Hello,

We lease automated sample handling to hospital laboratories, and we need a six-axis collaborative robot arm on a floor pedestal, with a gripper and a small table. It moves blood-sample racks to and from an analyser. Units run day and night, get bumped by trolleys and move to a new site every year or so. We would take 1,500 a year. This is a mid-priced product: cost matters, but a unit that stands idle costs us more.

The arm must carry 10 kg at its tool face at a working radius of 1,300 mm. Base and shoulder should turn at 100°/s or more, the other axes at 150°/s. Base and wrist need at least 300° each way, with no cable hanging along the arm. It must return to a taught point within 0.1 mm.

Our rack carrier has a 200 x 123 mm tray and a level handle of 6 mm wire, 191 mm above the tray. It weighs 1.5 kg full. The table must park one carrier and five single racks, and bear 500 N when someone leans on its back edge.

Room is tight. The mounting face may be at most 750 mm above the concrete floor, the pedestal's foot at most 450 x 250 mm, and the table 850 x 750 mm. Everything together must stay under 75 kg.

It must fit what we own: tool face to ISO 9409-1-50-4-M6, four M8 on a 170 mm circle under the arm, and our 48 V DC cabinets, with about 350 W in usual work. Protection is IP54, and staff wipe everything daily with disinfectant.

People work beside it, so it must meet ISO 10218-1. It may not sag when power fails, and one fault in the stop circuit may not keep it live. Our technician must be able to change a failed joint on site within half a day.

Kind regards,
Head of Equipment

---

**What the shoulder has to hold**

The arm stretched out level is the load case that sizes the shoulder. I split the 1,300 mm into an upper arm of 607, a forearm of 568 and a wrist offset of 125. My mass estimates are 2.2 kg for the upper arm tube, 4.7 for the elbow joint, 3.5 for the forearm, 2.3 each for two wrist joints and 2.5 for the last one. Times their distances from the shoulder that is 15 kg m, or 147 N m. Ten kilograms at 1.3 m add 128, so the shoulder holds 275 N m with the tool hanging down. If the wrist pitches outward and the load sits 50 mm beyond the tool face, the lever grows to 1.376 m and the sum to about 281.

A hollow strain wave reducer of size 32 may average 281 N m, with a 433 N m peak. Sealed units waste a lot, so I count on half of the motor's work: 5.6 N m x 101 x 0.5 = 283 N m. That is just enough. The size below gives 140 N m and is out.

Could one joint size serve all six axes? The large joint weighs 9.5 kg. At the elbow it would add 4.8 kg at 0.607 m, or 29 N m, and the shoulder would be over its rating. Six sizes would mean six sets of spares. I settle on three: large for base and shoulder, medium for the elbow, small for the wrist.

- Elbow: the load at 0.77 m asks 75 N m and the forearm about 51, together 126 of 140.
- First wrist axis: 10 kg at 0.20 m asks 20 N m and the last joint 3, together 23 of 30. Here the motor is the limit, as the reducer would bear 51. The other two wrist axes carry less.
- Base: gravity doesn't turn it. With about 33 kg m² at full reach, 281 N m gives 8.5 rad/s², so it needs a quarter of a second to full speed, and about 0.3 s with the motor's own inertia.

Motor speeds of 2,100 and 3,100 rpm through 101 to 1 give 125 and 184°/s. I rate the axes at 120 and 180.

Each motor shaft has a spring brake that closes without current. At the shoulder 5 N m x 101 = 505 N m, well over the 281. The reducer's crossed roller bearing carries the next link. Its moment rating must be confirmed with the supplier, as must the size 32 unit's hole pattern.

**One wire bundle through six hollow joints**

An outside hose would be simple to replace, but it snags, collects dirt and limits the turns. So reducer, motor, brake and encoders are all hollow, and a cable tube runs through them. It turns with the output and also carries the second encoder ring to the rear, where one reader sees motor and output. At 19 bits one step is 2π x 1,300 / 524,288 = 0.016 mm at full reach.

The wires lie loose in each joint and are gripped by slit rubber bushes, so they twist instead of rubbing. I estimate 2,780° per metre in two wrist joints against 2,990 allowed, which is tight.

Lifting at 281 N m and 120°/s takes 589 W at the output, and 25 A at 48 V with half lost. The motor rail is therefore built for 30 A. Brakes and gate drivers have a rail of their own. The cabinet opens both in a stop, and either one alone closes all brakes without software.

**Ten seams that open**

A leased arm must come apart on site. Bonded links would be stiff and cheap, but a dead joint would then cost the whole arm. Each seam is a greased spigot in a socket, with radial countersunk screws and a dowel that allows one position only. A stretched blue NBR band covers the screws, and at the running joints its lip seals the gap.

The screws see the arm's bending moment as shear. At the upper arm's root twelve M4 on a 68.5 mm radius take 2 x 433 / (12 x 0.0685) = 1.05 kN each at peak torque. At the forearm's root sixteen M3 take 0.6 kN.

Housings, base, upper arm and forearm are A356, gravity die cast and machined at the fits. Pressure die casting would be quicker, but it needs steel cores that pull out, and the housings are wider inside than at their sockets. Sand cores allow that, with walls of about 4 mm. Milling from solid would waste most of the block at 1,500 to 4,500 of a kind a year.

The caps are moulded in ABS on foam gaskets. Their rims slope by 20°, so with a cap off the board is open from the side. Motor carriers, encoder brackets and cable tubes are turned from 6061, the output flanges from 7075 and the motor shafts from C45.

Gears, motors, brakes, encoders and gripper are bought. The gripper closes with 130 N, and its milled fingers hold rubber vees for the 6 mm handle.

**A small foot under a deep deck**

The column is a 140 x 5 mm aluminium tube between two 20 mm plates. The worst tilt comes mainly from the shoulder's peak of 433 N m and a person's 500 N at 0.52 m, about 700 N m. The tube's section modulus is 69,000 mm³, so it sees 10 MPa. The four stitch welds at its foot have a 4.2 mm throat over two thirds of the round, or 43,500 mm³, and see 16 MPa.

The parked carrier has to lie 420 mm behind the base axis, clear of the turning shoulder. Legs under the deck would stand in the way of feet and trolleys, and a deck hung on butt joints between slotted rails would work them loose. Instead a box tube, 80 x 60 x 4, hangs under two rails that are screwed to the top plate, and carries the back rail. The 500 N act 330 mm beyond the rear rail. Over 93 mm between the rails that makes 1.8 kN, plus the 500 N itself, so each of two M6 pulls 1.1 kN.

Welding distorts the top plate, so its face, threads and dowel holes are cut afterwards, with the pedestal standing on its foot.

**Building and repairing it**

Each joint is built and tested on the bench. Motor carrier, reducer and output go in from the output side; brake, encoders and board from the cap side. The arm then grows upward from the base, and at each seam the free bus end is drawn through before the screws go in. To change a joint, the technician opens its cap and those beside it, disconnects the bus, rolls back the bands and takes out the screws.

**Against the email**

- 10 kg at 1,300 mm: to be tested. It asks 275 to 281 of 281 N m, so there is no margin, and the links' masses are estimates that must be weighed. If they come out heavier, the links must be lightened or the shoulder's drive must grow. At the gripper's fingers, 155 mm out, only about 8.5 kg are left at full reach, besides the gripper's own 1.1 kg.
- Speeds: met for one axis at a time, 120 and 180°/s against 100 and 150. When several lift at full load together, the supply's limit of 60 A for 3 s can slow them; whether your work has such moves is still to be asked.
- Turns: base and wrist are laid out for 360° each way; wire life is to be tested. No cable hangs along the arm; only the gripper's short lead is outside. There are no hard stops. The controller alone keeps the range, and keeps the arm off the table. One fault there could crush a hand or wring the wires, so a second, independent channel must watch angles and speeds and open the stop circuit. Its sensors, limits and reaction time have to be worked out, as one reader serves both encoder rings of a joint.
- Return within 0.1 mm: to be tested.
- Carrier: it fits its nests with 0.5 mm of play a side. With rubber friction of 0.8 the handle slips round at 0.9 N m. A full carrier hangs about 0.15 m below it, so with a carrier in the grip the controller keeps sideways acceleration under 4 m/s². Even with 50 kg m², motor included, the base's brake stops the arm at 505 / 50 x 1.3 = 13 m/s². That makes 1.5 x 13 x 0.15 = 2.9 N m, which can swing the carrier round and spill blood. So the gripper needs a fork that steadies the handle's legs well below the grip and clears the nests, and safe carrying is missed until it is worked out. The legs stand 103 mm from the last axis, but the forearm passes it at about 80 mm, so a fixed fork would strike the forearm when the wrist folds back. The fork must draw in when the gripper is empty, or steady the carrier from nearer the axis.
- Five single racks: met, five lanes of 29 x 125 mm for racks of 19 x 118.
- 500 N on the back edge: not shown yet. At the middle the box tube sees about 10 MPa of the 240 that 6061-T6 bears, but each M6 pulls with 1.1 kN on the 3 mm lips of a rail's slot. At the deck's far corner, 305 mm to the side, the same load also twists the tube and its screws. The side deck's back edge hangs on two M6 in the rear rail, at 500 x 99.5 / 17.5 / 2 = 1.4 kN each. The lips must be worked out for all three places, with the screws' preload, and get longer nuts if they yield; then the table is to be tested.
- Room: met. Mounting face 675 mm high of 750, foot 400 x 200 of 450 x 250, table 734 x 648 of 850 x 750.
- Mass: by estimate 62.5 kg, and up to 67 with the deck's bearer and a full carrier, of 75. The fork and the second channel come on top, so the whole must be weighed with them.
- Tool face and base bolts: met, with four M6 on 50 mm within a 63 mm pilot, and four M8 on 170 mm. The arm runs on 48 V, but your cabinets must give it three separate rails, two stop channels, a braking resistor and the capacitors for the brakes: to be checked. The 350 W is to be tested.
- IP54 and disinfectant on ABS and NBR, the polycarbonate light ring and the table's aluminium: to be tested.
- ISO 10218-1: missed until the second channel is worked out. The single-fault stop is laid out for, to be tested. Contact is sensed from motor current, without torque sensors, which is coarser. So the controller caps the speed beside people at what contact forces measured against ISO/TS 15066 allow, and no arm works beside people before that; if the cap is too slow for the work, the joints need torque sensors. The model that follows doesn't have the second channel, the carrier's fork or the capacitors for the brakes yet. All three hold up its release, and so does the measurement for this cap.
- No sag without power: missed until the capacitors are sized. The brakes hold at least 1.8 times the load at every axis, but the arm can drop a little before they bite. Capacitors ahead of the cabinet's stop switches must therefore keep all three rails up after a power failure until the controllers have closed the brakes; their size follows from the closing time, still to be measured. A stop cuts the torque at once, so how far the arm drops then must be measured too.
- Joint change in half a day: to be tested.
- Day and night, trolleys and yearly moves: open. The life of reducers, bearings, brakes and welds must be worked out for your work cycle, and table and anchors for a trolley's bump. For that I need the cycle and the trolleys' mass and speed from you. Each new site takes six new floor anchors.
- 1,500 a year: the processes suit it. Price: not costed.

The floor anchors lie in one line, so a tilt across it loads them on a short lever of 100 mm. That is 1.2 kN each if they share evenly. Their hold must be checked in each site's concrete.

design.py (build123d, millimetres) builds the pieces and their assembly, and ends with product, the parts list, where each made piece names the folder of its shop programs. Part 1 of 4:

FILE: design.py
"""Six-axis collaborative arm, 10 kg and 1300 mm, on its pedestal, with a gripper that holds a rack carrier."""

import functools
import math
from types import SimpleNamespace as Sizes

from build123d import *


# ---------------------------------------------------------------- Axes and pose
ANCHOR, ANCHOR_THREAD, ANCHOR_SCREW = (12, 40), 18, (10, 35)  # drop-in anchors in a concrete floor
FOOT_Z = ANCHOR[1]  # the floor's face; heights count from the anchors' ends
MOUNT_Z = FOOT_Z + 675  # the arm's mounting face
SHOULDER_HEIGHT = 176.5
UPPER_ARM = 607
FOREARM = 568
SHOULDER_OFFSET = 194  # J1 to the upper arm's centre line
WRIST_OFFSET = 191  # J1 to J5, sideways
WRIST_PITCH = 125  # forearm to J5, and J4 to J6
TOOL_OFFSET = 108  # J5 to the tool face
YAW, LEAN, RISE = 49, 36, 9

# ---------------------------------------------------------------- Fits and walls
FIT = 0.02  # a side, off every pilot and spigot
MILLED_FIT = 0.04  # a side, off the spigots that go into milled sockets
BOND = 0.03  # a side, in bonded seats
SQUEEZE = 0.15  # a side, by which rubber is drawn into its seat
LEAD = 0.5  # lead-in chamfer
RUN_GAP = 1  # between a housing's mouth and the next link
CAST_WALL = 4
CAP_WALL = 2.5
BOARD = 1.6
PIN, PIN_OUT = (4, 8), 3  # dowels that clock the seams and motor carriers, and how far they stand out
SMALL_PIN, SMALL_PIN_OUT = (2, 6), 2.5  # those of the encoder brackets and readers
CLEARANCE = {2.5: 2.9, 3: 3.4, 4: 4.5, 5: 5.5, 6: 6.6, 8: 9, 10: 11}
PITCH = {2.5: 0.45, 3: 0.5, 4: 0.7, 5: 0.8, 6: 1, 8: 1.25, 10: 1.5}

# ---------------------------------------------------------------- Seams: a spigot in a socket, radial screws, a blue band over their heads
BAND = 1.5  # over its seat
BAND_PROUD = 0.5
BAND_STRETCH = 0.015  # its bore is moulded so much under the seat
SLIDE_RING = 0.8  # thickness
BAND_LIP, LIP_ROOT, LIP_SQUEEZE = 0.6, 0.2, 0.3  # the band's greased lip reaches over the slide ring and seals on the next link
SCREW_SINK = 0.2
DRAW = 0.1  # each thread lies so much nearer the mouth than its countersink, so the cones pull the shoulders tight
PIN_ROW, PIN_SLOT = 4, 6.5  # from the socket's end: the spigot's dowel, and the bottom of the slot that takes it
LARGE_SEAM = Sizes(r=75.5, spigot=68.5, seat=14, row=7.7, screw=(5, 12), count=12)  # spigots and screws
ROOT_SEAM = Sizes(r=75, spigot=68.5, seat=11, row=5.8, screw=(4, 12), count=12)
MEDIUM_SEAM = Sizes(r=59.5, spigot=53.5, seat=9, row=4.9, screw=(3, 12), count=16)
FOREARM_SEAM = Sizes(r=47, spigot=41, seat=9, row=4.9, screw=(3, 10), count=16)
SMALL_SEAM = Sizes(r=45, spigot=40, seat=9, row=4.9, screw=(3, 8), count=8)
LEDGE = 3  # shoulder at the bottom of a socket

# ---------------------------------------------------------------- Caps
SLANT = 20  # the rim falls away from the branch
RIM_STEP, COLLAR_WALL, COLLAR_HEIGHT = 4.5, 3, 3  # the cap sits on a step; its leaning wall stays 1.1 clear of the cast and painted collar
GASKET, GASKET_SQUEEZED = 3, 2  # closed-cell foam, which takes up the cast rim's scatter
DISH, BADGE = 2.5, 1  # depth of the crown's dish, and the disc in it that hides the screws
PRY_NOTCH = (4, 6, 0.8)  # half of it lies under the disc's edge

# ---------------------------------------------------------------- Joint modules: z runs from the output to the cap, the branch lies along +x
BRACKET_ANGLES = (45, 165, 285)  # encoder bracket to carrier
POST_ANGLES = (30, 150, 270)  # board and cap to encoder bracket
BRAKE_ANGLES = (0, 120, 240)
BRAKE_LEAD_ANGLE, READER_ANGLE, SET_SCREW_ANGLE = 255, 225, 180
GEAR_SCREWS = 12
OUT_SCREWS = 16  # they pass the flange's grip and the reducer's clearance holes into the threads behind these
RATIO, EFFICIENCY = 101, 0.5  # a sealed hollow unit with its flexspline held
JOURNAL_FIT, TUBE_FIT = 0.008, -0.005  # a side: m5 on the motor shaft, g5 on the cable tube, which draws out of its bearing
TUBE_SEAT, TUBE_STEP, TUBE_PRESS = 8, 0.5, 0.025  # the tube's ground end in the output flange: least depth, step and interference a side
BEARING_WIDTH, BEARING_FLOAT, BEARING_LIP = 4, 0.5, 1.5  # the float takes up the stack's scatter
PLATE, READER, RING, AIR, SPACER = 4, 4, 5, 0.5, 15  # encoder stack; each ring lies on a shoulder and has a set screw
READER_LENGTH, READER_WIDTH = 11, 19  # beyond the rings
SET_SCREW = (3, 5)
BRACKET_PILOT, BRACKET_FOOT, BRACKET_NOTCH = 1.5, 3.5, 9
HEAT_PAD, HEAT_GAP, HEAT_PAD_X = (22, 18, 2), 1.6, 3  # between the board's bridge and the bracket
STUD, SPACER_STUD, PILLAR_HEX = 6, 4, 5.5  # M3 standoffs
ORING_CORD, ORING_STEP = 1.5, 1.2
GROMMET_WALL = 1

# Each bus is one bundle of fine wires, gripped by slit rubber bushes: their hole and bore, and the clamps for plus, minus and earth
TRUNK = Sizes(name="Trunk", hole=12, bore=6.9, wire="AWG20 PTFE flex", clamps=(3, 3, 2), amps=30)
WRIST = Sizes(name="Wrist", hole=11, bore=5, wire="AWG22 PTFE flex", clamps=(2, 2, 1), amps=15)
SPUR = Sizes(name="Tool", hole=WRIST.hole, bore=2.7)
WINDOW_GROOVE, WINDOW_INSET = 4.5, 0.5  # a bush in a barrel has room in its groove for the wall's curve


def module(**sizes):
    """One size of joint, with the heights of its stack."""
    s = Sizes(**sizes)
    s.flange_top = RUN_GAP - s.mouth
    s.flange_face = -s.mouth - RUN_GAP - s.seam.seat - 1
    s.out_z = s.flange_top - s.sink
    s.race_z = s.out_z + s.gear.out_length
    s.gear_z = s.race_z + s.gear.length
    s.input_z = s.gear_z + s.gear.input_length
    s.seat_z = s.gear_z + s.carrier_flange
    s.stack_z = s.gear_z + s.motor.setback + s.motor.winding
    s.stack_top = s.stack_z + s.motor.stack
    s.floor_z = s.stack_top + s.motor.winding + 1.5
    s.back_z = s.floor_z + BEARING_WIDTH + BEARING_FLOAT + BEARING_LIP
    s.foot_z = s.back_z - BRACKET_PILOT
    s.plate_z = s.back_z + s.bracket.height
    s.reader_z = s.plate_z + PLATE
    s.board_z = s.reader_z + SPACER
    s.post_top = s.board_z + BOARD + s.post
    s.web_z = min(s.flange_face, s.out_z - s.gear.boss_length - 3.5)
    s.flange_floor = s.out_z - s.gear.boss_length - 0.5
    s.tube_z = min(s.web_z - 2, s.flange_floor - TUBE_SEAT)
    s.out_ring_z = s.reader_z + READER + AIR
    s.tube_top = s.out_ring_z + RING + 0.5
    s.dish_floor = s.crown - DISH - BADGE
    s.winding_room = s.motor.r - s.motor.rim + 1
    s.lead_r = s.winding_room - s.motor.lead_hole / 2 - 0.2
    s.hub_top = s.input_z + s.hub_screw[1] - 5 if s.gear.input_bolts else s.stack_top + 2
    s.flats_z = s.back_z + s.brake.length - 7
    s.ring_z = s.reader_z - AIR - RING
    s.ring_bore, s.out_ring_bore = s.journal - 1.5, s.tube_bearing[0] - TUBE_STEP
    s.out_depth = s.gear.out_clear + s.gear.out_thread
    s.out_head_z = s.out_z - s.out_grip
    s.brake_head_z = s.back_z + s.brake.screw[1] - s.brake.screw[0] - 2
    return s


# Radii throughout
LARGE = module(
    name="Large", r=77, mouth=79, crown=108, rim=51, dish=44, seam=LARGE_SEAM, sink=0, out_grip=9,
    gear=Sizes(size=32, r=73.5, flange=12, race=71, length=32, bolts=66, screw=(5, 50), out=57.5, out_length=19, out_bolts=50,
               out_screw=(5, 35), out_places=16, out_clear=20.5, out_thread=8, boss=37.5, boss_length=7.5, bore=18, input=22.5, input_length=7, input_boss=0,
               input_bolts=20.25, rated=281, peak=433, grams=(2400, 1650, 450)),
    motor=Sizes(r=57.5, stack=33, winding=6.5, gap=43.5, bore=36, rim=2.8, slots=24, poles=28, setback=2, lead_hole=10,
                torque=5.6, peak=8.6, rpm=2100, grams=(725, 400, 470)),
    brake=Sizes(r=42, length=19.5, bolts=37, screw=(4, 20), torque=5, ohms=210, grams=(560, 50)),
    carrier=60.5, carrier_flange=6, seat_flange=13, journal=15, bearing=18.5, shaft_bore=12, tube=11, tube_wall=2.5, tube_bearing=(10, 13.5),
    bracket=Sizes(bore=48.5, r=51, height=22, screws=52, heat_pad=True), lead_angle=143, buses=dict(tube=TRUNK, window=TRUNK),
    ring=22, post=28, post_circle=36, board=58, window=(44, 9, 56), hub_screw=(3, 40), hub_holes=12)
MEDIUM = module(
    name="Medium", r=60.5, mouth=63, crown=89, rim=40.5, dish=33, seam=MEDIUM_SEAM, sink=11, out_grip=5,
    gear=Sizes(size=25, r=57.5, flange=10.5, race=55, length=26, bolts=51, screw=(4, 40), out=45, out_length=17.5, out_bolts=38.5,
               out_screw=(4, 25), out_places=16, out_clear=15.5, out_thread=6, boss=30, boss_length=6, bore=14.5, input=19, input_length=6, input_boss=0,
               input_bolts=16.75, rated=140, peak=204, grams=(1120, 760, 220)),
    motor=Sizes(r=42.5, stack=26, winding=5.5, gap=31.5, bore=25.5, rim=2.2, slots=18, poles=20, setback=2, lead_hole=8,
                torque=2.8, peak=4.1, rpm=3100, grams=(328, 196, 222)),
    brake=Sizes(r=32, length=15.5, bolts=28, screw=(3, 16), torque=2.5, ohms=290, grams=(260, 25)),
    carrier=45.5, carrier_flange=5, seat_flange=10, journal=12.5, bearing=16, shaft_bore=9.5, tube=8, tube_wall=2, tube_bearing=(7.5, 10.5),
    bracket=Sizes(bore=36, r=38.5, height=18, screws=39, heat_pad=True), lead_angle=143, buses=dict(tube=WRIST, window=TRUNK),
    ring=17, post=23, post_circle=28, board=46, window=(36, -8, 42), hub_screw=(3, 35), hub_holes=0)
SMALL = module(
    name="Small", r=46, mouth=59, crown=84, rim=38, dish=26, seam=SMALL_SEAM, sink=0, out_grip=8.5,
    gear=Sizes(size=17, r=42, flange=10, race=40, length=23, bolts=37, screw=(3, 35), out=32, out_length=13, out_bolts=27,
               out_screw=(3, 25), out_places=20, out_clear=12, out_thread=6, boss=22.5, boss_length=8.5, bore=9.5, input=12.5, input_length=12, input_boss=5.5,
               input_bolts=0, rated=51, peak=70, grams=(540, 350, 110)),
    motor=Sizes(r=30, stack=12, winding=4.5, gap=21.5, bore=16.5, rim=1.8, slots=18, poles=20, setback=12, lead_hole=5,
                torque=0.6, peak=1.4, rpm=3100, grams=(79, 66, 66)),
    brake=Sizes(r=24, length=12.5, bolts=21.25, screw=(2.5, 12), torque=0.6, ohms=460, grams=(110, 12)),
    carrier=32.5, carrier_flange=4, seat_flange=9, journal=12.5, bearing=16, shaft_bore=9.5, tube=8, tube_wall=2, tube_bearing=(7.5, 10.5),
    bracket=Sizes(bore=24.5, r=26, height=15, screws=27.5, heat_pad=False), lead_angle=130, buses=dict(tube=WRIST, window=WRIST),
    ring=17, post=19, post_circle=22, board=37, window=(28, 8.5, 31), hub_screw=(3, 5), hub_holes=0)
HUB_R, HUB_FLAT, HUB_SCREW_SETBACK = 15.5, 14.7, 2.5  # the small shaft's hub, with three radial screws
HUB_CLEARANCE = 3.6  # M3, coarse
HUB_HOLE, HUB_HOLE_CIRCLE = 10, 29.5  # lightening holes of the large shaft

# Sockets on the boards: x, y and angle. Power and control come and go through the cable tube and the housing's window
LARGE.plugs = dict(tube_power=(-41, -4, 90), window_power=(26, -33, 180), motor=(-12.5, 34, -90), brake=(0, -48, 0), encoder=(-28, -36, 0),
                   tube_control=(-6, -20, 0), window_control=(24, 6, 0))
MEDIUM.plugs = dict(tube_power=(-33, -3, 90), window_power=(19.5, -24, 180), motor=(-12.5, 27, -90), brake=(1, -38, 0), encoder=(-19, -30, 0),
                    tube_control=(-9, -15, 0), window_control=(13, 9, 0))
SMALL.plugs = dict(tube_power=(-27.5, -3, 90), window_power=(15, -22, 180), motor=(-4, 23.5, -90), brake=(2, -31, 0), encoder=(-13, -25, 0),
                   tube_control=(-10, -14.5, 0), window_control=(7.5, 10.8, 0), panel=(13, 0, 90))
TOOL_PLUGS = dict(tube=(-14, 15, 0), socket=(11, 15, 0))
KEY_PLUG = (14, -3, 90)

# Housings: the module, the branch's length, its seam and the socket's depth, how far round the barrel the blend spreads,
# and whether a joint turns in the branch: then a bush under the window clamps the bus on that joint's axis
BASE_HOUSING = Sizes(s=LARGE, branch=SHOULDER_OFFSET - LARGE.mouth - RUN_GAP, seam=LARGE_SEAM, depth=LARGE_SEAM.seat + 1, spread=88, clamp=True)
SHOULDER_HOUSING = Sizes(s=LARGE, branch=99, seam=ROOT_SEAM, depth=17, spread=87, clamp=False)
ELBOW_HOUSING = Sizes(s=MEDIUM, branch=83, seam=MEDIUM_SEAM, depth=15, spread=87, clamp=False)
WRIST_HOUSING = Sizes(s=SMALL, branch=WRIST_PITCH - SMALL.mouth - RUN_GAP, seam=SMALL_SEAM, depth=SMALL_SEAM.seat + 1, spread=87, clamp=True)

# ---------------------------------------------------------------- Links
ELBOW_OFFSET = SHOULDER_OFFSET - (WRIST_OFFSET - WRIST_PITCH)  # upper arm to forearm, sideways
KNUCKLE = Sizes(mouth=ELBOW_OFFSET - MEDIUM.mouth - RUN_GAP, crown=60, branch=72.5, depth=17, spread=74,
                dish=((82, 37, 0.5), (64, 24, -4)),  # width, corner radius and height of its rim and floor
                rows=((60.5, -30), (61.5, 0), (62, 24), (61.3, 44), (56.3, 56), (45, 60)))  # radius, z
UPPER_TUBE = Sizes(length=UPPER_ARM - SHOULDER_HOUSING.branch - ELBOW_HOUSING.branch, seams=(ROOT_SEAM, MEDIUM_SEAM), ends=(74.5, 59), middle=62.5,
                   spigots=(SHOULDER_HOUSING.depth - 1, ELBOW_HOUSING.depth - 1))
FOREARM_TUBE = Sizes(length=FOREARM - KNUCKLE.branch - WRIST_HOUSING.branch, seams=(FOREARM_SEAM, SMALL_SEAM), ends=(49, 46), middle=42.5,
                     spigots=(KNUCKLE.depth - 1, WRIST_HOUSING.depth - 1))
SPIGOT_WALL = 7
# Slit foam discs hold the buses on the tubes' centre lines: radius before they are squeezed in, and places along the tube
DISC, DISC_SLIT = 12, 2
UPPER_DISC = Sizes(r=60, bus=TRUNK, places=(UPPER_TUBE.length / 2,))
FOREARM_DISC = Sizes(r=35, bus=WRIST, places=(-8, FOREARM_TUBE.length + 3))

# ---------------------------------------------------------------- Base
BASE_HEIGHT = SHOULDER_HEIGHT - LARGE.mouth - RUN_GAP
BASE_R, BASE_EDGE, BASE_FLARE_TOP, BASE_FLARE_R, BASE_ROOM = 94, 10, 70, 220, 69
BASE_BOLT = 60  # x and y of four M8 on a 170 circle
POCKET_R, POCKET_FLOOR, SPOT_FACE = 9, 14, 13  # the cast pocket is spot-faced for a washer
WASHER = (8.4, 16, 1.6)  # ISO 7089 M8
ZERO_MARK, ZERO_MARK_Z = (3, 2), 78  # a drilled dot under the band: diameter and depth
DRAFT = 2
INLET_X, INLET_Z, INLET_BOSS, INLET_HOLE, INLET_SCREWS = -94, 30, (36, 52), 21, 30
PLUG_LENGTH, INLET_BUSH = 96, 24
COVER_R, COVER, COVER_RECESS, COVER_SCREWS = 79, 1.5, 5, 74
COVER_GASKET, COVER_Z = 1, 2.7  # the gasket is squeezed by a fifth
DOWEL, DOWEL_Y = 6, 86
DOWEL_IN, DOWEL_OUT, DOWEL_HOLE = 9, 5, 7  # pressed into the top plate, standing out of it, and the depth in the base
DOWEL_PLAY, DOWEL_SLOT = 0.03, 7.5  # the base slips over one dowel with a hole, and over the other with a slot that points at the first

# ---------------------------------------------------------------- Button panel in the cap of J4
KEY_HOLE, KEY_CIRCLE, KEY_BOARD_R, KEY_SWITCH, KEY_PLAY, KEY_WEB = 15.5, 10.5, 27, 2.1, 0.3, 0.8
KEY_SKIRT, KEY_SQUEEZE, LAMP_WINDOW, LAMP_ANGLE = 18.5, 0.45, 4, 90

# ---------------------------------------------------------------- Tool flange; its face is ISO 9409-1-50-4-M6
TOOL_R, TOOL_LENGTH = 44, TOOL_OFFSET - SMALL.mouth - RUN_GAP
ISO_PILOT, ISO_PILOT_HEIGHT, ISO_RECESS, ISO_RECESS_DEPTH, ISO_BOLTS, ISO_THREAD = 31.5, 6.5, 15.75, 6, 25, 9.5
TOOL_FLOOR, TOOL_LEDGE, TOOL_LEDGE_R, TOOL_BOARD_R, TOOL_BOARD_SCREWS = 14, 16.5, 28, 36, 32
TOOL_BOARD_ANGLES = (60, 180, 300)
TIE_X, TIE_SLOT, TIE_SPAN = -15, (4.5, 2), 5  # two slots in the tool board for a cable tie
TOOL_SOCKET_Z = 22

# ---------------------------------------------------------------- Gripper and rack carrier, from the tool face
GRIPPER_R, COUPLING_Z, GRIPPER_END, GRIPPER_SCREWS, GRIPPER_HEAD_Z = 37.5, -12, -118, 33, -36
GRIPPER_ANGLES = (60, 120, 240, 300)
GRIPPER_WAIST = ((37.5, -36), (32, -50), (26, -66), (28, -80), (29.5, -90))  # radius, z; a round body
GRIPPER_POCKETS, GRIPPER_POCKET_Z = (31, 45), -98  # four screws of the jaws' guide
JAW, JAW_STROKE, PINION_R = (26, 8, 12), 25, 12
JAW_RANGE = [-1, JAW_STROKE - 1]  # each jaw could close further than where it grips the handle
JAW_RACK = 44
FINGER_WIDTH, FINGER, FINGER_GAP, FINGER_TIP, FINGER_SCREWS = 28, 8, 1.5, -164, 8
PAD_WIDTH, PAD, PAD_SQUEEZE = 12, 4, 0.3  # rubber vees in the fingers
HANDLE_WIRE, HANDLE_Z, HANDLE_BEND = 6, -155, 12
TRAY_Z, TRAY, TRAY_BEND, TRAY_END, TRAY_LIP = -346, 1, 1, 30, 14
RACK, RACKS, RACK_PITCH = (19, 118, 66), 10, 19.6
TRAY_LENGTH, TRAY_WIDTH = 200, 123
SAMPLE_TUBE = (13, 100)

# ---------------------------------------------------------------- Pedestal and table
SLAB = 20
FOOT_CORNERS = ((200, 48), (55, 100))
FOOT_SCREWS = (-182, -137, -92, 92, 137, 182)
COLUMN_R, COLUMN_WALL = 70, 5
STITCHES, STITCH_ANGLE, STITCH_LEG = 4, 60, 6  # fillet welds round the column's foot
TOP_PLATE = (190, 214)
PLATE_TAIL, TAIL_SCREW_X, TAIL_NOTCH = 124, 48, 152  # behind the base the plate narrows and reaches over the rear rail; the room for it in deck and bar
TABLE_Z = MOUNT_Z - SLAB
EARTH_Z, EARTH_ANGLE = 450, 172
RAIL, RAIL_SLOT, RAIL_LIP, RAIL_GROOVE, RAIL_CORE, RAIL_BORE = 35, 8.2, 3, 17, 13, 5
TABLE_HALF, TABLE_LEFT, RAIL_Y, REAR_RAIL_Y = 206, -522, 95, 188  # the rails clear the column's 5 mm fillet weld
RAIL_SCREW_X, RAIL_SCREW_SINK = 80, 9
BRACE_ENDS, BRACE_BLOCK, BRACE_SCREW = (-172, -488), 42, 23  # x where the slanted rail meets the front and rear rails
END_CAP = 3
TONGUE = 2.5  # keys a brace block in its rail's slot
CABLE, CLIP = 12, (15, 8, 12)  # the cabinet's cable; width, length and height of its clips
DECK_THICK, DECK_FRONT, RISER = 10, REAR_RAIL_Y - RAIL / 2, 10  # the decks lie on flat bars on the rear and back rails
DECK = Sizes(left=-305, right=200, back=535, screws=(-268, -180, -92, 111, 150))
SIDE_DECK = Sizes(left=-513, right=-307, back=305, screws=(-487, -345))
BACK_RAIL_Y = DECK.back - RAIL / 2
DECK.rows, SIDE_DECK.rows = (REAR_RAIL_Y, BACK_RAIL_Y), (REAR_RAIL_Y,)
# Behind the column a box tube hangs under the middle and rear rails, where the top plate holds them, and carries the back rail
BEARER = Sizes(width=80, height=60, wall=4, start=RAIL_Y - RAIL / 2, end=DECK.back, rows=(RAIL_Y, REAR_RAIL_Y, BACK_RAIL_Y), screw=(6, 80), screw_x=28)
BEARER_STRAP = (30, 12)  # flat bar under the tube, which leads the screws' force into its webs
STAND = Sizes(x=-416, width=181, length=125, sole=12, height=42, fin=6, fins=6, front=3)  # five lanes for single racks
# Green blocks: length, width, height, the ledge and its height, the lead-in (round, if negative), and the x and y of the screws
NEST = Sizes(length=60, width=30, height=30, ledge=14, foot=6, lead=6, holes=((-20, 0), (0, 0)))
GUIDE = Sizes(length=19, width=30, height=30, ledge=0, lead=-10, holes=((-3, 8), (-3, -8)))
REST = Sizes(length=48, width=30, height=20, ledge=0, lead=1, holes=((-14, 0), (14, 0)))
BLOCK_SCREW_Z = 12
PARK_Y, NEST_PLAY, NEST_SPREAD, NEST_ASIDE = 420, 0.5, 50, 25  # the parked carrier's middle, beyond the shoulder's sweep
GUIDES = ((-291, 186, 0), (-291, 250, 0), (174, 186, 180), (174, 250, 180))  # x, y, angle
RESTS = ((-230, 186, 0), (111, 186, 180))
SPARE_NEST = (-225, PARK_Y, 0)


# ================================================================ Shared features
UP = (Align.CENTER, Align.CENTER, Align.MIN)
DOWN = (Align.CENTER, Align.CENTER, Align.MAX)


def polar(r, angle, z=0):
    return Vector(r * math.cos(math.radians(angle)), r * math.sin(math.radians(angle)), z)


def spaced(count, start=0):
    return [start + k * 360 / count for k in range(count)]


def broken(corners):
    """An outline from its corners; a third number chamfers that corner, or leaves it sharp for the caller to round if it is negative."""
    corners = [c for c, last in zip(corners, corners[-1:] + corners) if c[:2] != last[:2]]
    points = []
    for before, corner, after in zip(corners[-1:] + corners, corners, corners[1:] + corners[:1]):
        if len(corner) == 2 or corner[2] < 0:
            points.append(corner[:2])
            continue
        for other in (before, after):
            share = corner[2] / math.dist(corner[:2], other[:2])
            points.append(tuple(c + (o - c) * share for c, o in zip(corner[:2], other[:2])))
    return points


def half_section(corners, plane=Plane.XZ):
    """The sketch of a round piece, from (radius, z) corners."""
    with BuildSketch(plane) as sketch:
        with BuildLine():
            Polyline(*broken(corners), close=True)
        make_face()
        for r, z, size in (c for c in corners if len(c) > 2 and c[2] < 0):
            fillet(sketch.vertices().sort_by_distance((r, z, 0))[0], -size)
    return sketch.sketch


def ring_section(inner, outer, low, high):
    return half_section([(inner, low), (outer, low), (outer, high), (inner, high)])


def radial(r, angle, z):
    """A place on a round wall, its z pointing outward."""
    return Rot(0, 0, angle) * Pos(r, 0, z) * Rot(0, 90, 0)


def seam_screws(seam, draw=DRAW):
    """The heads of a seam's screws, or without draw their countersinks; the socket ends at z = 0 and opens toward +z."""
    return [radial(seam.r - BAND - SCREW_SINK + draw, a, draw - seam.row) for a in spaced(seam.count, 180 / seam.count)]


def seam_pin(seam):
    """Where the dowel leaves the spigot. It lets the seam close one way only, and a joint's zero is taken from it."""
    return radial(seam.spigot, 0, -PIN_ROW)


def socket_corners(seam, z=0):
    """A socket's end from the band's seat over the lip to the shoulder."""
    seat, floor = seam.r - BAND, z - seam.seat - 1
    return [(seat, z - seam.seat), (seat, z), (seam.spigot, z, LEAD), (seam.spigot, floor), (seam.spigot - LEDGE, floor)]


def countersunk_hole(d, depth):
    """Clearance hole and seat for ISO 10642, the head's top at z = 0."""
    head, hole = 1.12 * d, CLEARANCE[d] / 2
    with BuildPart() as tool:
        revolve(half_section([(0, -depth), (hole, -depth), (hole, hole - head), (head + SCREW_SINK + 0.05, SCREW_SINK + 0.05), (0, SCREW_SINK + 0.05)]))
    return tool.part


def socket_holes(seam, place):
    hole = countersunk_hole(seam.screw[0], seam.r - seam.spigot)
    with BuildPart() as slot, Locations((seam.spigot - 1, 0, 0)):
        Box(seam.r - seam.spigot, PIN[0] + 2 * FIT, PIN_SLOT, align=(Align.MIN, Align.CENTER, Align.MAX))
    return [place * slot.part, *(place * head * hole for head in seam_screws(seam, 0))]


def tee(side, low, high, spread, neck, reach):
    """A barrel, revolved from the edge `side`, that flows into a round neck at x = reach.
    The blend leaves the barrel between the shares low and high of the edge, and `spread` degrees to each side."""
    rails = []
    for turn in spaced(48):
        across, along = math.sin(math.radians(turn)), math.cos(math.radians(turn))
        share = (low + high) / 2 + (high - low) / 2 * along
        on, way = side @ share, side % share
        start, normal = polar(on.X, spread * across, on.Z), polar(way.Z, spread * across, -way.X)
        end = Vector(reach, neck * across, neck * along)
        knee = end - Vector(min((end - start).dot(normal) / normal.X, 0.95 * (reach - start.X) + (end - start).dot(normal)), 0, 0)
        rails.append([start * (1 - t) ** 2 + knee * 2 * t * (1 - t) + end * t ** 2 for t in (k / 12 for k in range(13))])
    hoops = [Wire([Edge.make_spline(list(points), periodic=True, parameters=list(range(49)))]) for points in zip(*rails)]
    barrel = Face.revolve(side, 360, Axis.Z).rotate(Axis.Z, 180)
    lids = [Face(Wire([edge])) for edge in barrel.edges().filter_by(GeomType.CIRCLE)]
    barrel = max(barrel.split_by_perimeter(hoops[0], Keep.BOTH), key=lambda face: len(face.edges()))
    return Solid(Shell([*barrel.faces(), *lids, *Shell.make_loft(hoops).faces(), Face(hoops[-1])])).fix()


def rim_plane(s, lift=0):
    return Plane((0, 0, s.rim), x_dir=Vector(1, 0, 0).rotate(Axis.Y, -SLANT), z_dir=Vector(0, 0, 1).rotate(Axis.Y, -SLANT)).offset(lift)


def branch_end(length):
    return Pos(length, 0, 0) * Rot(0, 90, 0)


# ================================================================ Housings and links
def housing_skin(h):
    """Barrel and branch, solid, as far as the band's seat."""
    s, neck = h.s, h.seam.r - BAND_PROUD
    side = Edge.make_line((s.r, 0, -s.crown), (s.r, 0, s.crown))
    low, high = -min(neck + 10, s.mouth - 1), min(neck + 8, s.rim + s.r * math.tan(math.radians(SLANT)) - 2)
    return tee(side, 0.5 + low / side.length, 0.5 + high / side.length, h.spread, neck, h.branch - h.seam.seat)


def cap_body(s, wall=0):
    """From the slanted round rim to a level crown that is a little square; with wall, the room inside."""
    rails, top = [], s.crown - wall
    for turn in spaced(24):
        foot = polar(s.r - wall, turn, s.rim - 2 - wall)
        foot += Vector(0, 0, foot.X * math.tan(math.radians(SLANT)))
        shoulder = s.r * (0.91 - 0.025 * math.cos(math.radians(4 * turn))) - wall
        poles = [foot, polar(s.r - wall - 0.03 * (top - foot.Z), turn, (foot.Z + top) / 2), polar(shoulder + 0.02 * s.r, turn, top - 0.06 * s.r + wall / 2),
                 polar(shoulder, turn, top - 0.3), polar(s.dish + 5, turn, top)]
        rails.append([sum((p * math.comb(4, n) * t ** n * (1 - t) ** (4 - n) for n, p in enumerate(poles)), Vector()) for t in (k / 14 for k in range(15))])
    return Solid.make_loft([Wire([Edge.make_spline(list(points), periodic=True, parameters=list(range(25)))]) for points in zip(*rails)])


def socket_bore(seam, depth):
    return half_section([(0, 0.2), (seam.spigot + LEAD + 0.2, 0.2), (seam.spigot, -LEAD), (seam.spigot, -depth), (0, -depth)])


def housing_room(h, stock=0):
    """All that the core leaves free; stock stays on the reducer's bore and seat."""
    s, wall = h.s, h.s.r - CAST_WALL
    flange_back, neck = s.seat_z + s.seat_flange, h.seam.r - BAND_PROUD - CAST_WALL
    throat, ledge_x = h.seam.spigot - LEDGE, h.branch - h.seam.seat - 1 - CAST_WALL
    with BuildPart() as room:
        with BuildPart():  # branch
            revolve(half_section([(0, 0.62 * s.r), (neck, 0.62 * s.r, -2), (neck, ledge_x, -2), (throat, ledge_x), (throat, h.branch + 5), (0, h.branch + 5)],
                                 Plane(branch_end(0) * Plane.XZ.location)), Axis.X)
            Cylinder(s.r - 0.2, 3 * s.r, rotation=(0, 0, 180), mode=Mode.SUBTRACT)
        with BuildPart():  # barrel
            revolve(half_section([(0, -s.mouth - 5), (s.gear.r - stock, -s.mouth - 5), (s.gear.r - stock, s.seat_z - stock), (s.carrier + 1, s.seat_z - stock),
                                  (s.carrier + 1, flange_back), (wall, flange_back, -2), (wall, s.crown), (0, s.crown)], Plane.XZ.rotated((0, 0, 180))))
            split(bisect_by=rim_plane(s, -CAST_WALL), keep=Keep.BOTTOM)
        with Locations((0, 0, flange_back + 3)):  # inside the collar
            Cylinder(s.r - RIM_STEP - COLLAR_WALL, s.crown, rotation=(0, 0, 180), align=UP)
        width, low, high = s.window
        with BuildSketch(Plane.YZ):  # cable window
            with Locations((0, (low + high) / 2)):
                RectangleRounded(width, high - low, width / 3)
        extrude(amount=s.r + 2)
    return room.part


def carrier_pin(s):
    return Pos(-s.gear.bolts, 0, s.seat_z) * Rot(180, 0, 0)


def window_seat(s):
    """On the branch's axis, inside the barrel's wall. Plug and ferrules pass the bush's hole, and are led on by hand through the window above it."""
    return radial(s.r - CAST_WALL - WINDOW_INSET, 0, 0)


def make_housing(h):
    s, end = h.s, branch_end(h.branch)
    with BuildPart() as housing:
        add(housing_skin(h))
        split(bisect_by=rim_plane(s), keep=Keep.BOTTOM)
        split(bisect_by=Plane.XY.offset(-s.mouth), keep=Keep.TOP)
        with BuildPart():  # collar
            Cylinder(s.r - RIM_STEP, s.crown, align=UP)
            split(bisect_by=rim_plane(s, COLLAR_HEIGHT), keep=Keep.BOTTOM)
        with Locations(end):
            Cylinder(h.seam.r - BAND, h.seam.seat, align=DOWN)
        add(housing_room(h), mode=Mode.SUBTRACT)
        with Locations((0, 0, -s.mouth + LEAD + 0.1)):  # lead-in for the reducer
            Cone(s.gear.r + LEAD + 0.1, s.gear.r - 0.1, LEAD + 0.2, align=DOWN, mode=Mode.SUBTRACT)
        revolve(end * socket_bore(h.seam, h.depth), Axis.X, mode=Mode.SUBTRACT)
        add(socket_holes(h.seam, end), mode=Mode.SUBTRACT)
        with Locations((0, 0, s.seat_z)), PolarLocations(s.gear.bolts, GEAR_SCREWS, 180 / GEAR_SCREWS):
            Cylinder(s.gear.screw[0] / 2, s.seat_flange, align=UP, mode=Mode.SUBTRACT)
        with Locations(carrier_pin(s)):
            Cylinder(PIN[0] / 2, s.seat_flange, align=DOWN, mode=Mode.SUBTRACT)
        if h.clamp:
            with Locations(window_seat(s)):
                Cylinder(s.buses["window"].hole / 2, WINDOW_GROOVE, rotation=(0, 0, 180), align=UP, mode=Mode.SUBTRACT)
    return housing.part


def knuckle_side():
    rows = [(MEDIUM_SEAM.r - BAND_PROUD, MEDIUM_SEAM.seat - KNUCKLE.mouth), *KNUCKLE.rows]
    return Edge.make_spline([Vector(r, 0, z) for r, z in rows], tangents=[(0.08, 0, 1), (-1, 0, 0.05)])


def knuckle_skin():
    return tee(knuckle_side(), 0.012, 0.86, KNUCKLE.spread, FOREARM_SEAM.r - BAND_PROUD, KNUCKLE.branch - FOREARM_SEAM.seat)


KNUCKLE_SOCKETS = ((MEDIUM_SEAM, Pos(0, 0, -KNUCKLE.mouth) * Rot(180, 0, 0), MEDIUM_SEAM.seat + 1), (FOREARM_SEAM, branch_end(KNUCKLE.branch), KNUCKLE.depth))


def knuckle_room():
    k, throat = KNUCKLE, MEDIUM_SEAM.spigot - LEDGE
    ledge, ceiling = MEDIUM_SEAM.seat + 1 + CAST_WALL - k.mouth, k.crown + k.dish[1][2] - CAST_WALL
    with BuildPart() as room:
        revolve(half_section([(0, -k.mouth - 5), (throat, -k.mouth - 5), (throat, ledge), (k.rows[0][0] - CAST_WALL - 1, ledge, -2),
                              (k.rows[2][0] - CAST_WALL, ceiling, -15), (0, ceiling)], Plane.XZ.rotated((0, 0, 180))))
        with Locations(branch_end(0)):
            Cylinder(FOREARM_SEAM.spigot - LEDGE, k.branch + 5, align=UP)
    return room.part


def knuckle_dish():
    with BuildPart() as dish:
        for width, corner, height in KNUCKLE.dish:
            with BuildSketch(Plane.XY.offset(KNUCKLE.crown + height)):
                RectangleRounded(width, width, corner)
        loft()
    return dish.part


def make_forearm_knuckle():
    with BuildPart() as knuckle:
        add(knuckle_skin())
        add(knuckle_dish(), mode=Mode.SUBTRACT)
        for seam, end, depth in KNUCKLE_SOCKETS:
            with Locations(end):
                Cylinder(seam.r - BAND, seam.seat, align=DOWN)
            revolve(end * socket_bore(seam, depth), end.z_axis, mode=Mode.SUBTRACT)
            add(socket_holes(seam, end), mode=Mode.SUBTRACT)
        add(knuckle_room(), mode=Mode.SUBTRACT)
    return knuckle.part


def tube_side(t):
    """The waisted outline, as radius and z."""
    return Edge.make_three_point_arc((t.ends[0], RUN_GAP), (t.middle, t.length / 2), (t.ends[1], t.length - RUN_GAP))


def tube_bore_rows(t):
    return [(on.X - CAST_WALL, on.Y) for on in (tube_side(t) @ (k / 16) for k in range(1, 16, 2))]


def spigot_corners(seam, end_r, length):
    """A tube's end, from its skin over the shoulder at z = 0 to the bore; the spigot points to -z."""
    seat, spigot = seam.r - BAND, seam.spigot - MILLED_FIT
    return [(end_r, RUN_GAP), (seat, RUN_GAP), (seat, 0), (spigot, 0), (spigot, LEAD - length), (spigot - LEAD, -length),
            (seam.spigot - SPIGOT_WALL, -length), (seam.spigot - SPIGOT_WALL, 3)]


def tube_ends(t):
    return list(zip(t.seams, (Location(), Pos(0, 0, t.length) * Rot(180, 0, 0))))


def make_arm_tube(t):
    low, high = map(spigot_corners, t.seams, t.ends, t.spigots)
    high = [(r, t.length - z) for r, z in high]
    with BuildPart() as tube:
        with BuildSketch(Plane.XZ):
            with BuildLine():
                add(tube_side(t))
                Polyline(*low, *tube_bore_rows(t), *high[::-1])
            make_face()
        revolve()
        for seam, end in tube_ends(t):
            with Locations(*(end * head for head in seam_screws(seam))):
                Cylinder(seam.screw[0] / 2, seam.r - seam.spigot + SPIGOT_WALL, align=DOWN, mode=Mode.SUBTRACT)
            with Locations(end * seam_pin(seam)):
                Cylinder(PIN[0] / 2, SPIGOT_WALL + 1, align=DOWN, mode=Mode.SUBTRACT)
    return tube.part


def base_skin(stock=0):
    """The flared foot, solid, with its four bolt pockets and the inlet's boss."""
    neck, seat_z = LARGE_SEAM.r - BAND_PROUD, BASE_HEIGHT - LARGE_SEAM.seat
    lean = math.tan(math.radians(DRAFT))
    with BuildPart() as foot:
        with BuildSketch(Plane.XZ):
            with BuildLine():
                Polyline((neck + 0.5, BASE_FLARE_TOP), (neck, seat_z), (0, seat_z), (0, -stock), (BASE_R + stock * lean, -stock), (BASE_R - BASE_EDGE * lean, BASE_EDGE))
                RadiusArc((BASE_R - BASE_EDGE * lean, BASE_EDGE), (neck + 0.5, BASE_FLARE_TOP), BASE_FLARE_R)
            make_face()
        revolve()
        width, height = INLET_BOSS
        roof = (BASE_FLARE_TOP - height) / (4 - neck - INLET_X)
        with BuildPart():
            for z, x in ((-stock, INLET_X - 2 * stock), (height - stock * roof, INLET_X - stock), (BASE_FLARE_TOP, 4 - neck)):
                with BuildSketch(Plane.XY.offset(z)), Locations((x, 0)):
                    Rectangle(-INLET_X / 2, width - 2 * z * lean, align=(Align.MIN, Align.CENTER))
            loft(ruled=True)
        with BuildSketch(Plane.XY.offset(POCKET_FLOOR)), GridLocations(2 * (BASE_BOLT - POCKET_R) + 60, 2 * (BASE_BOLT - POCKET_R) + 60, 2, 2):
            RectangleRounded(58, 58, POCKET_R + 2)
        extrude(amount=BASE_FLARE_TOP - POCKET_FLOOR, taper=-DRAFT, mode=Mode.SUBTRACT)
    return foot.part


INLET = Pos(INLET_X, 0, INLET_Z) * Rot(0, -90, 0)
INLET_HOLES = [INLET * Pos(side * INLET_SCREWS / 2, 0, 0) for side in (1, -1)]
ZERO_DOT = radial(LARGE_SEAM.r, -90, ZERO_MARK_Z)
BASE_BOLTS = [(x * BASE_BOLT, y * BASE_BOLT) for x, y in ((1, 1), (-1, 1), (-1, -1), (1, -1))]


def make_base():
    top, seam = Pos(0, 0, BASE_HEIGHT), LARGE_SEAM
    with BuildPart() as base:
        add(base_skin())
        with Locations(top):
            Cylinder(seam.r - BAND, seam.seat, align=DOWN)
        revolve(half_section([(0, 0), (COVER_R, 0), (COVER_R, COVER_RECESS), (BASE_ROOM, COVER_RECESS),
                              (seam.spigot - LEDGE, BASE_HEIGHT - seam.seat - 1), (0, BASE_HEIGHT - seam.seat - 1)]), mode=Mode.SUBTRACT)
        revolve(top * socket_bore(seam, seam.seat + 1), mode=Mode.SUBTRACT)
        add(socket_holes(seam, top), mode=Mode.SUBTRACT)
        with Locations((0, 0, SPOT_FACE)), Locations(*BASE_BOLTS):
            Cylinder(CLEARANCE[8] / 2, SPOT_FACE, align=DOWN, mode=Mode.SUBTRACT)
            Cylinder(POCKET_R, BASE_FLARE_TOP, align=UP, mode=Mode.SUBTRACT)
        with Locations(ZERO_DOT):
            Cylinder(ZERO_MARK[0] / 2, ZERO_MARK[1], align=DOWN, mode=Mode.SUBTRACT)
        with BuildSketch():
            with Locations((0, DOWEL_Y)):
                Circle((DOWEL + DOWEL_PLAY) / 2)
            with Locations((0, -DOWEL_Y)):
                SlotOverall(DOWEL_SLOT, DOWEL + DOWEL_PLAY, rotation=90)
        extrude(amount=DOWEL_HOLE, mode=Mode.SUBTRACT)
        with Locations((0, 0, COVER_RECESS)), PolarLocations(COVER_SCREWS, 4, 20):
            Cylinder(1.5, 8, align=UP, mode=Mode.SUBTRACT)
        with Locations(INLET):
            Cylinder(INLET_HOLE / 2, 30, align=DOWN, mode=Mode.SUBTRACT)
        with Locations(*INLET_HOLES):
            Cylinder(1.5, 9, align=DOWN, mode=Mode.SUBTRACT)
    return base.part


def make_base_cover():
    with BuildPart() as cover:
        with BuildSketch(Plane.XY.offset(COVER_Z)):
            Circle(COVER_R - 0.3)
            with PolarLocations(COVER_SCREWS, 4, 20):
                Circle(CLEARANCE[3] / 2, mode=Mode.SUBTRACT)
        extrude(amount=COVER)
    return cover.part


def make_cover_gasket():
    with BuildPart() as gasket:
        with BuildSketch():
            Circle(COVER_R - 0.3)
            Circle(BASE_ROOM, mode=Mode.SUBTRACT)
            with PolarLocations(COVER_SCREWS, 4, 20):
                Circle(CLEARANCE[3] / 2, mode=Mode.SUBTRACT)
        extrude(amount=COVER_GASKET)
    return gasket.part


# ================================================================ Caps, bands and seals
def cap_inside(s, panel=False):
    """The dish's underside and three screw bosses."""
    under, foot = s.dish_floor - CAP_WALL + 0.5, s.post_top + panel * BOARD
    with BuildPart() as inside:
        revolve(half_section([(0, under), (s.dish + 2, under), (s.dish + 7, s.crown - 1.5), (0, s.crown - 1.5)]))
        with Locations(*(polar(s.post_circle, a, foot) for a in POST_ANGLES)):
            Cone(4.7, 5, under + 1 - foot, align=UP)
    return inside.part


def cap_outside(s, panel=False):
    """The dish, the badge's seat with its pry notch, the screws' wells and the openings for keys and lamps."""
    foot = s.post_top + panel * BOARD
    with BuildPart() as outside:
        revolve(half_section([(0, s.dish_floor), (s.dish, s.dish_floor), (s.dish + 0.1, s.crown - DISH), (s.dish + 5.7, s.crown + 1), (0, s.crown + 1)]))
        with Locations(*(polar(s.post_circle, a, foot + 2) for a in POST_ANGLES)):
            Cone(3.1, 3.4, s.dish_floor - foot - 1.5, align=UP)
            Cone(1.65, 1.75, 2, align=DOWN)
        with BuildSketch(Plane.XY.offset(s.dish_floor - PRY_NOTCH[2])), Locations((-s.dish, 0)):
            RectangleRounded(*PRY_NOTCH[:2], 1)
        extrude(amount=DISH + BADGE + PRY_NOTCH[2], taper=-DRAFT)
        if panel:
            with Locations((0, 0, s.dish_floor)):
                Cone(KEY_HOLE, KEY_HOLE + 0.1, CAP_WALL - 0.5, align=DOWN)
                with PolarLocations(s.post_circle, 3, LAMP_ANGLE):
                    Cone(LAMP_WINDOW / 2, LAMP_WINDOW / 2 + 0.1, CAP_WALL - 0.5, align=DOWN)
    return outside.part


def make_cap(s, panel=False):
    with BuildPart() as cap:
        add(cap_body(s))
        add(cap_body(s, CAP_WALL), mode=Mode.SUBTRACT)
        split(bisect_by=rim_plane(s, GASKET_SQUEEZED), keep=Keep.TOP)
        add(cap_inside(s, panel))
        add(cap_outside(s, panel), mode=Mode.SUBTRACT)
    return cap.part


def gasket_ellipses(s):
    return [(r / math.cos(math.radians(SLANT)), r) for r in (s.r, s.r - RIM_STEP + 0.1)]


def make_cap_gasket(s):
    outer, inner = gasket_ellipses(s)
    with BuildPart() as gasket:
        with BuildSketch():
            Ellipse(*outer)
            Ellipse(*inner, mode=Mode.SUBTRACT)
        extrude(amount=GASKET)
    return gasket.part


def make_ring(inner, outer, low, high):
    with BuildPart() as ring:
        revolve(ring_section(inner, outer, low, high))
    return ring.part


def make_badge(s, hole=0):
    """Self-adhesive: it seals the wells of the cap's screws, and is peeled off for service."""
    return make_ring(hole, s.dish - 0.2, 0, BADGE)


def make_band(seam):
    """Stretched onto its seat; the bore is drawn as moulded."""
    seat, lip, tip = (seam.r - BAND) * (1 - BAND_STRETCH), seam.r - BAND + 0.3, RUN_GAP + LIP_SQUEEZE
    with BuildPart() as band:
        revolve(half_section([(seat, -seam.seat), (seam.r, -seam.seat), (seam.r, LIP_ROOT), (lip + BAND_LIP, tip), (lip, tip), (seam.r - BAND, 0), (seat, 0)]))
    return band.part


def make_slide_ring(seam):
    return make_ring(seam.spigot + 0.2, seam.r - BAND - 0.2, 0, SLIDE_RING)


def make_key_mat():
    """Silicone: a skirt clamped between key board and cap, a thin web, and five keys over the switches."""
    s = SMALL
    board, under = s.post_top + BOARD, s.dish_floor - CAP_WALL + 0.5
    with BuildPart() as mat:
        revolve(half_section([(0, under - KEY_WEB), (KEY_HOLE - 1.4, under - KEY_WEB), (KEY_HOLE - 1.3, board - KEY_SQUEEZE),
                              (KEY_SKIRT, board - KEY_SQUEEZE), (KEY_SKIRT, under), (0, under)]))
        with Locations(*(polar(s.post_circle, a, under) for a in POST_ANGLES)):  # keyed on the cap's bosses
            Cylinder(5.1, 10, mode=Mode.SUBTRACT)
        with BuildSketch(Plane.XY.offset(under)) as keys:
            Circle(KEY_HOLE - 1.5)
            Circle(7, mode=Mode.SUBTRACT)
            for angle in (45, 135):
                Rectangle(2 * KEY_HOLE, 2, rotation=angle, mode=Mode.SUBTRACT)
            fillet(keys.vertices(), 1)
            Circle(5)
        extrude(amount=s.crown - 1.5 - under)
        with Locations((0, 0, under - KEY_WEB), *(polar(KEY_CIRCLE, a, under - KEY_WEB) for a in spaced(4))):
            Cylinder(1.5, under - KEY_WEB - board - KEY_SWITCH - KEY_PLAY, align=DOWN)
    return mat.part

# ================================================================ Joint modules: made pieces
def carrier_corners(s):
    flange, pilot, stator, lip_z = s.gear.r - MILLED_FIT, s.bracket.bore - FIT, s.motor.r + BOND, s.back_z - BEARING_LIP
    groove = s.motor.r + 1 + ORING_CORD
    return [(groove, s.gear_z), (flange, s.gear_z, LEAD), (flange, s.seat_z, LEAD), (s.carrier, s.seat_z), (s.carrier, s.foot_z, LEAD), (pilot, s.foot_z), (pilot, s.back_z, 0.3),
            (s.bearing - 1, s.back_z), (s.bearing - 1, lip_z), (s.bearing + FIT, lip_z), (s.bearing + FIT, s.floor_z, LEAD),
            (s.winding_room, s.floor_z), (s.winding_room, s.stack_top), (stator, s.stack_top), (stator, s.gear_z + ORING_STEP, LEAD),
            (groove, s.gear_z + ORING_STEP)]


def bracket_pin(s):
    return Pos(polar(s.winding_room - 1.3, READER_ANGLE, s.foot_z))


def make_motor_carrier(s):
    """The cup that holds the stator and the shaft's rear bearing; its flange is piloted and dowelled in the housing, and clamped by the reducer."""
    with BuildPart() as carrier:
        revolve(half_section(carrier_corners(s)))
        with Locations((0, 0, s.seat_z)), PolarLocations(s.gear.bolts, GEAR_SCREWS, 180 / GEAR_SCREWS):
            Cylinder(CLEARANCE[s.gear.screw[0]] / 2, s.carrier_flange, align=DOWN, mode=Mode.SUBTRACT)
        for d, r, angles in ((3, s.bracket.screws, BRACKET_ANGLES), (s.brake.screw[0], s.brake.bolts, BRAKE_ANGLES), (s.motor.lead_hole, s.lead_r, [s.lead_angle])):
            with Locations(*(polar(r, a, s.back_z) for a in angles)):
                Cylinder(d / 2, s.back_z - s.floor_z, align=DOWN, mode=Mode.SUBTRACT)
        with Locations(carrier_pin(s)):
            Cylinder((PIN[0] + FIT) / 2, s.carrier_flange, align=UP, mode=Mode.SUBTRACT)
        with Locations(bracket_pin(s)):
            Cylinder(SMALL_PIN[0] / 2, s.foot_z - s.floor_z, align=DOWN, mode=Mode.SUBTRACT)
    return carrier.part


def shaft_corners(s, grinding=0):
    front, rotor_z, collar = s.input_z - (3.5 if s.gear.input_bolts else 5.5), s.stack_z - 2, s.motor.bore + 1.5
    journal, tail, ring_seat = s.journal + JOURNAL_FIT + grinding, s.journal - 0.25, s.ring_bore - FIT
    pocket, pocket_z = s.tube_bearing[1] + FIT, s.input_z + BEARING_WIDTH
    nose = [(collar, front, LEAD)] if s.gear.input_bolts else [(HUB_R, front, 0.3), (HUB_R, rotor_z - 1.5), (collar, rotor_z - 1.5)]
    return [(s.gear.input, front, 0.3), *nose, (collar, rotor_z), (s.motor.bore - BOND, rotor_z), (s.motor.bore - BOND, s.hub_top, LEAD),
            (s.journal + 1, s.hub_top), (s.journal + 1, s.floor_z), (journal, s.floor_z), (journal, s.back_z - 1), (tail, s.back_z),
            (tail, s.ring_z), (ring_seat, s.ring_z), (ring_seat, s.ring_z + RING, 0.3), (s.shaft_bore, s.ring_z + RING),
            (s.shaft_bore, pocket_z), (pocket, pocket_z), (pocket, s.input_z, 0.3), (s.gear.input, s.input_z)]


def hub_screws(s):
    """The heads of the screws that hold the motor shaft to the wave generator."""
    if s.gear.input_bolts:
        return [Pos(polar(s.gear.input_bolts, a, s.hub_top)) for a in spaced(6)]
    return [radial(HUB_FLAT, a, s.input_z - HUB_SCREW_SETBACK) for a in spaced(3)]


def make_motor_shaft(s):
    with BuildPart() as shaft:
        revolve(half_section(shaft_corners(s)))
        with Locations((0, 0, s.flats_z)), PolarLocations(s.journal - 1, 2):  # two flats drive the brake's disc
            Box(2, 2 * s.journal, s.ring_z - s.flats_z, align=(Align.MIN, Align.CENTER, Align.MIN), mode=Mode.SUBTRACT)
        if not s.gear.input_bolts:
            with Locations((0, 0, s.stack_z - 3.5)), PolarLocations(HUB_FLAT, 3):
                Box(2, HUB_R, 10, align=(Align.MIN, Align.CENTER, Align.MAX), mode=Mode.SUBTRACT)
        with Locations(*hub_screws(s)):
            Cylinder(HUB_CLEARANCE / 2, s.hub_screw[1], align=DOWN, mode=Mode.SUBTRACT)
        if s.hub_holes:
            with PolarLocations(HUB_HOLE_CIRCLE, s.hub_holes, 180 / s.hub_holes):
                Hole(HUB_HOLE / 2)
    return shaft.part


def flange_corners(s):
    spigot, floor, bore, seat = s.seam.spigot - MILLED_FIT, s.flange_floor, s.tube - s.tube_wall, s.tube - TUBE_STEP
    step = s.seam.spigot - LEDGE - 0.5
    dome = [(step, s.web_z, LEAD), (step, s.flange_face)] if s.sink else []
    cup = [(s.gear.out + 0.5, s.flange_top, LEAD), (s.gear.out + 0.5, s.out_z)] if s.sink else []
    return [(bore, s.tube_z - 1), (s.tube + 3, s.tube_z - 1, LEAD), (s.tube + 3, s.web_z), *dome, (spigot, s.flange_face, LEAD), (spigot, s.flange_top, LEAD),
            *cup, (s.gear.boss, s.out_z, LEAD), (s.gear.boss, floor), (seat, floor, LEAD), (seat, s.tube_z), (bore, s.tube_z)]


def counterbore(d):
    return {3: 6, 4: 8, 5: 9.5, 6: 11}[d]


def seam_thread_depth(seam):
    """From the screw's head to the bottom of a blind hole in the spigot."""
    return seam.screw[1] + 4 * PITCH[seam.screw[0]]


def out_angles(gear):
    """A reducer's output threads. Where its circle has more places, the unit's own flush screws take those on the quarters."""
    return [a for a in spaced(gear.out_places) if gear.out_places == OUT_SCREWS or a % 90]


def make_output_flange(s):
    d = s.gear.out_screw[0]
    with BuildPart() as flange:
        revolve(half_section(flange_corners(s)))
        with Locations(*(Pos(polar(s.gear.out_bolts, a, s.web_z)) * Rot(180, 0, 0) for a in out_angles(s.gear))):
            CounterBoreHole(CLEARANCE[d] / 2, counterbore(d) / 2, s.out_head_z - s.web_z, s.out_z - s.web_z)
        with Locations((0, 0, -s.mouth - RUN_GAP)):
            with Locations(*seam_screws(s.seam)):
                Cylinder(s.seam.screw[0] / 2, seam_thread_depth(s.seam), align=DOWN, mode=Mode.SUBTRACT)
            with Locations(seam_pin(s.seam)):
                Cylinder(PIN[0] / 2, s.seam.spigot - s.gear.out if s.sink else PIN[1] - PIN_OUT + 1, align=DOWN, mode=Mode.SUBTRACT)
    return flange.part


def cable_tube_corners(s, grinding=0):
    bore, nose = s.tube - s.tube_wall, s.tube - TUBE_STEP + TUBE_PRESS + grinding
    seat, tail, ring_seat = s.tube_bearing[0] + TUBE_FIT + grinding, s.tube_bearing[0] - 0.05, s.out_ring_bore - FIT
    low, high, neck = s.input_z - BEARING_FLOAT, s.input_z + BEARING_WIDTH + BEARING_FLOAT, s.flange_floor + 1
    return [(bore, s.tube_z), (nose, s.tube_z, 0.3 + grinding), (nose, neck), (s.tube, neck), (s.tube, low), (seat, low), (seat, high), (tail, high + 1),
            (tail, s.out_ring_z), (ring_seat, s.out_ring_z), (ring_seat, s.tube_top, 0.3), (bore, s.tube_top)]


def make_cable_tube(s):
    """Turns with the output in a bearing of the motor shaft, shields the wires from that shaft, and brings the output's angle to the rear."""
    with BuildPart() as tube:
        revolve(half_section(cable_tube_corners(s)))
    return tube.part


def reader_holes(s):
    return [Vector(s.ring + 5, side * 3, 0).rotate(Axis.Z, READER_ANGLE) for side in (1, -1)]


def reader_pins(s):
    return [Vector(s.ring + 3, side * 7.5, 0).rotate(Axis.Z, READER_ANGLE) for side in (1, -1)]


def bracket_corners(s):
    b, foot, top = s.bracket, s.foot_z + BRACKET_FOOT, s.board_z - HEAT_GAP if s.bracket.heat_pad else s.reader_z
    return [(b.bore, s.foot_z, 0.3), (s.carrier, s.foot_z, 0.3), (s.carrier, foot, 0.3), (b.r, foot), (b.r, top, 0.3), (s.ring + 1, top), (s.ring + 1, s.plate_z), (b.bore, s.plate_z)]


def bracket_notches(s):
    """Angle, radius of the round end, width and floor: for the screws and the brake's lead, then for the motor's leads and the bus."""
    return [*((a, s.bracket.screws, BRACKET_NOTCH, s.foot_z + BRACKET_FOOT) for a in (*BRACKET_ANGLES, BRAKE_LEAD_ANGLE)),
            *((a, s.lead_r, max(BRACKET_NOTCH, s.motor.lead_hole + 2), s.foot_z) for a in (s.lead_angle, 0))]


def heat_land(s):
    return Vector(HEAT_PAD_X, s.plugs["motor"][1], s.board_z - HEAT_GAP)


def make_encoder_bracket(s):
    """A hat over the brake, piloted and dowelled on the carrier. It locates the reader, carries board and cap, and its land takes the bridge's heat."""
    with BuildPart() as bracket:
        revolve(half_section(bracket_corners(s)))
        if s.bracket.heat_pad:
            with BuildSketch(Plane.XY.offset(s.reader_z)):
                Circle(s.carrier)
                with Locations((HEAT_PAD_X, heat_land(s).Y - HEAT_PAD[1] / 2)):
                    Rectangle(HEAT_PAD[0], s.carrier, align=(Align.CENTER, Align.MIN), mode=Mode.SUBTRACT)
            extrude(amount=SPACER, mode=Mode.SUBTRACT)
        for angle, r, width, floor in bracket_notches(s):
            with BuildSketch(Plane.XY.offset(floor)), Locations(polar(r + width, angle)):
                SlotCenterToCenter(2 * width, width, rotation=angle)
            extrude(amount=s.reader_z - floor, mode=Mode.SUBTRACT)
        for d, places in ((CLEARANCE[3], [polar(s.bracket.screws, a) for a in BRACKET_ANGLES]), (3, [polar(s.post_circle, a) for a in POST_ANGLES]),
                          (2.5, reader_holes(s)), (SMALL_PIN[0], reader_pins(s)), (SMALL_PIN[0] + FIT, [bracket_pin(s)])):
            with Locations(*places):
                Hole(d / 2)
    return bracket.part


def bush_x(s, port):
    return 0 if port == "tube" else s.board - s.buses[port].hole / 2 - 3


def make_drive_board(s):
    with BuildPart() as board:
        with BuildSketch() as outline:
            Circle(s.board)
            for angle, r in ((s.lead_angle, s.motor.lead_hole / 2 + 3), (BRAKE_LEAD_ANGLE, 3.5), (READER_ANGLE, 3.5)):  # the leads come up through notches
                with Locations(polar(s.board - 1, angle)):
                    Circle(r, mode=Mode.SUBTRACT)
            fillet(outline.vertices(), 1)
            for port, bus in s.buses.items():
                with Locations((bush_x(s, port), 0)):
                    Circle(bus.hole / 2, mode=Mode.SUBTRACT)
            with Locations(*(polar(s.post_circle, a) for a in POST_ANGLES)):
                Circle(1.6, mode=Mode.SUBTRACT)
        extrude(amount=BOARD)
    return board.part


def make_key_board():
    with BuildPart() as board:
        with BuildSketch():
            Circle(KEY_BOARD_R)
            with Locations(*(polar(SMALL.post_circle, a) for a in POST_ANGLES)):
                Circle(1.6, mode=Mode.SUBTRACT)
        extrude(amount=BOARD)
    return board.part


# ================================================================ Joint modules: bought units
def make_flexspline(s):
    """The reducer's fixed part: input cover, hat-shaped flexspline and the crossed roller bearing's outer race."""
    g, z = s.gear, s.gear_z
    sleeve, rollers = 1.27 * g.size, s.race_z + 0.35 * g.length
    boss = [(g.boss, z + g.input_boss, LEAD), (g.boss, z)] if g.input_boss else []
    with BuildPart() as case:
        revolve(half_section([(g.input + 0.3, z + g.input_boss), *boss, (g.r - FIT, z, LEAD), (g.r - FIT, z - g.flange), (g.race, z - g.flange), (g.race, s.race_z, 0.2),
                              (g.out + 0.3, s.race_z), (g.out + 0.3, rollers - 2), (g.out + 2.3, rollers), (g.out + 0.3, rollers + 2), (g.out + 0.3, z - 6), (sleeve, z - 6),
                              (sleeve, s.out_z + 5), (sleeve - 1, s.out_z + 5), (sleeve - 1, z - 5), (g.input + 5, z - 5), (g.input + 5, z - 12), (g.input + 0.3, z - 12)]))
        with PolarLocations(g.bolts, GEAR_SCREWS, 180 / GEAR_SCREWS):
            Hole((g.screw[0] + 0.5) / 2)
    return case.part


def make_rigid_ring(s):
    """The reducer's output: the bearing's inner race, the toothed ring and its cover."""
    g, z = s.gear, s.out_z
    teeth, rollers = 1.27 * g.size + 0.3, s.race_z + 0.35 * g.length
    with BuildPart() as ring:
        revolve(half_section([(g.input + 0.3, z - g.boss_length), (g.boss - FIT, z - g.boss_length, LEAD), (g.boss - FIT, z), (g.out, z, LEAD), (g.out, rollers - 2),
                              (g.out + 2, rollers), (g.out, rollers + 2), (g.out, s.gear_z - 6.5), (teeth, s.gear_z - 6.5), (teeth, z + 4), (g.input + 0.3, z + 4)]))
        with Locations(*(polar(g.out_bolts, a, z) for a in out_angles(g))):
            Cylinder((g.out_screw[0] + 0.5) / 2, g.out_clear, align=UP, mode=Mode.SUBTRACT)
            Cylinder(g.out_screw[0] / 2, s.out_depth, align=UP, mode=Mode.SUBTRACT)
    return ring.part
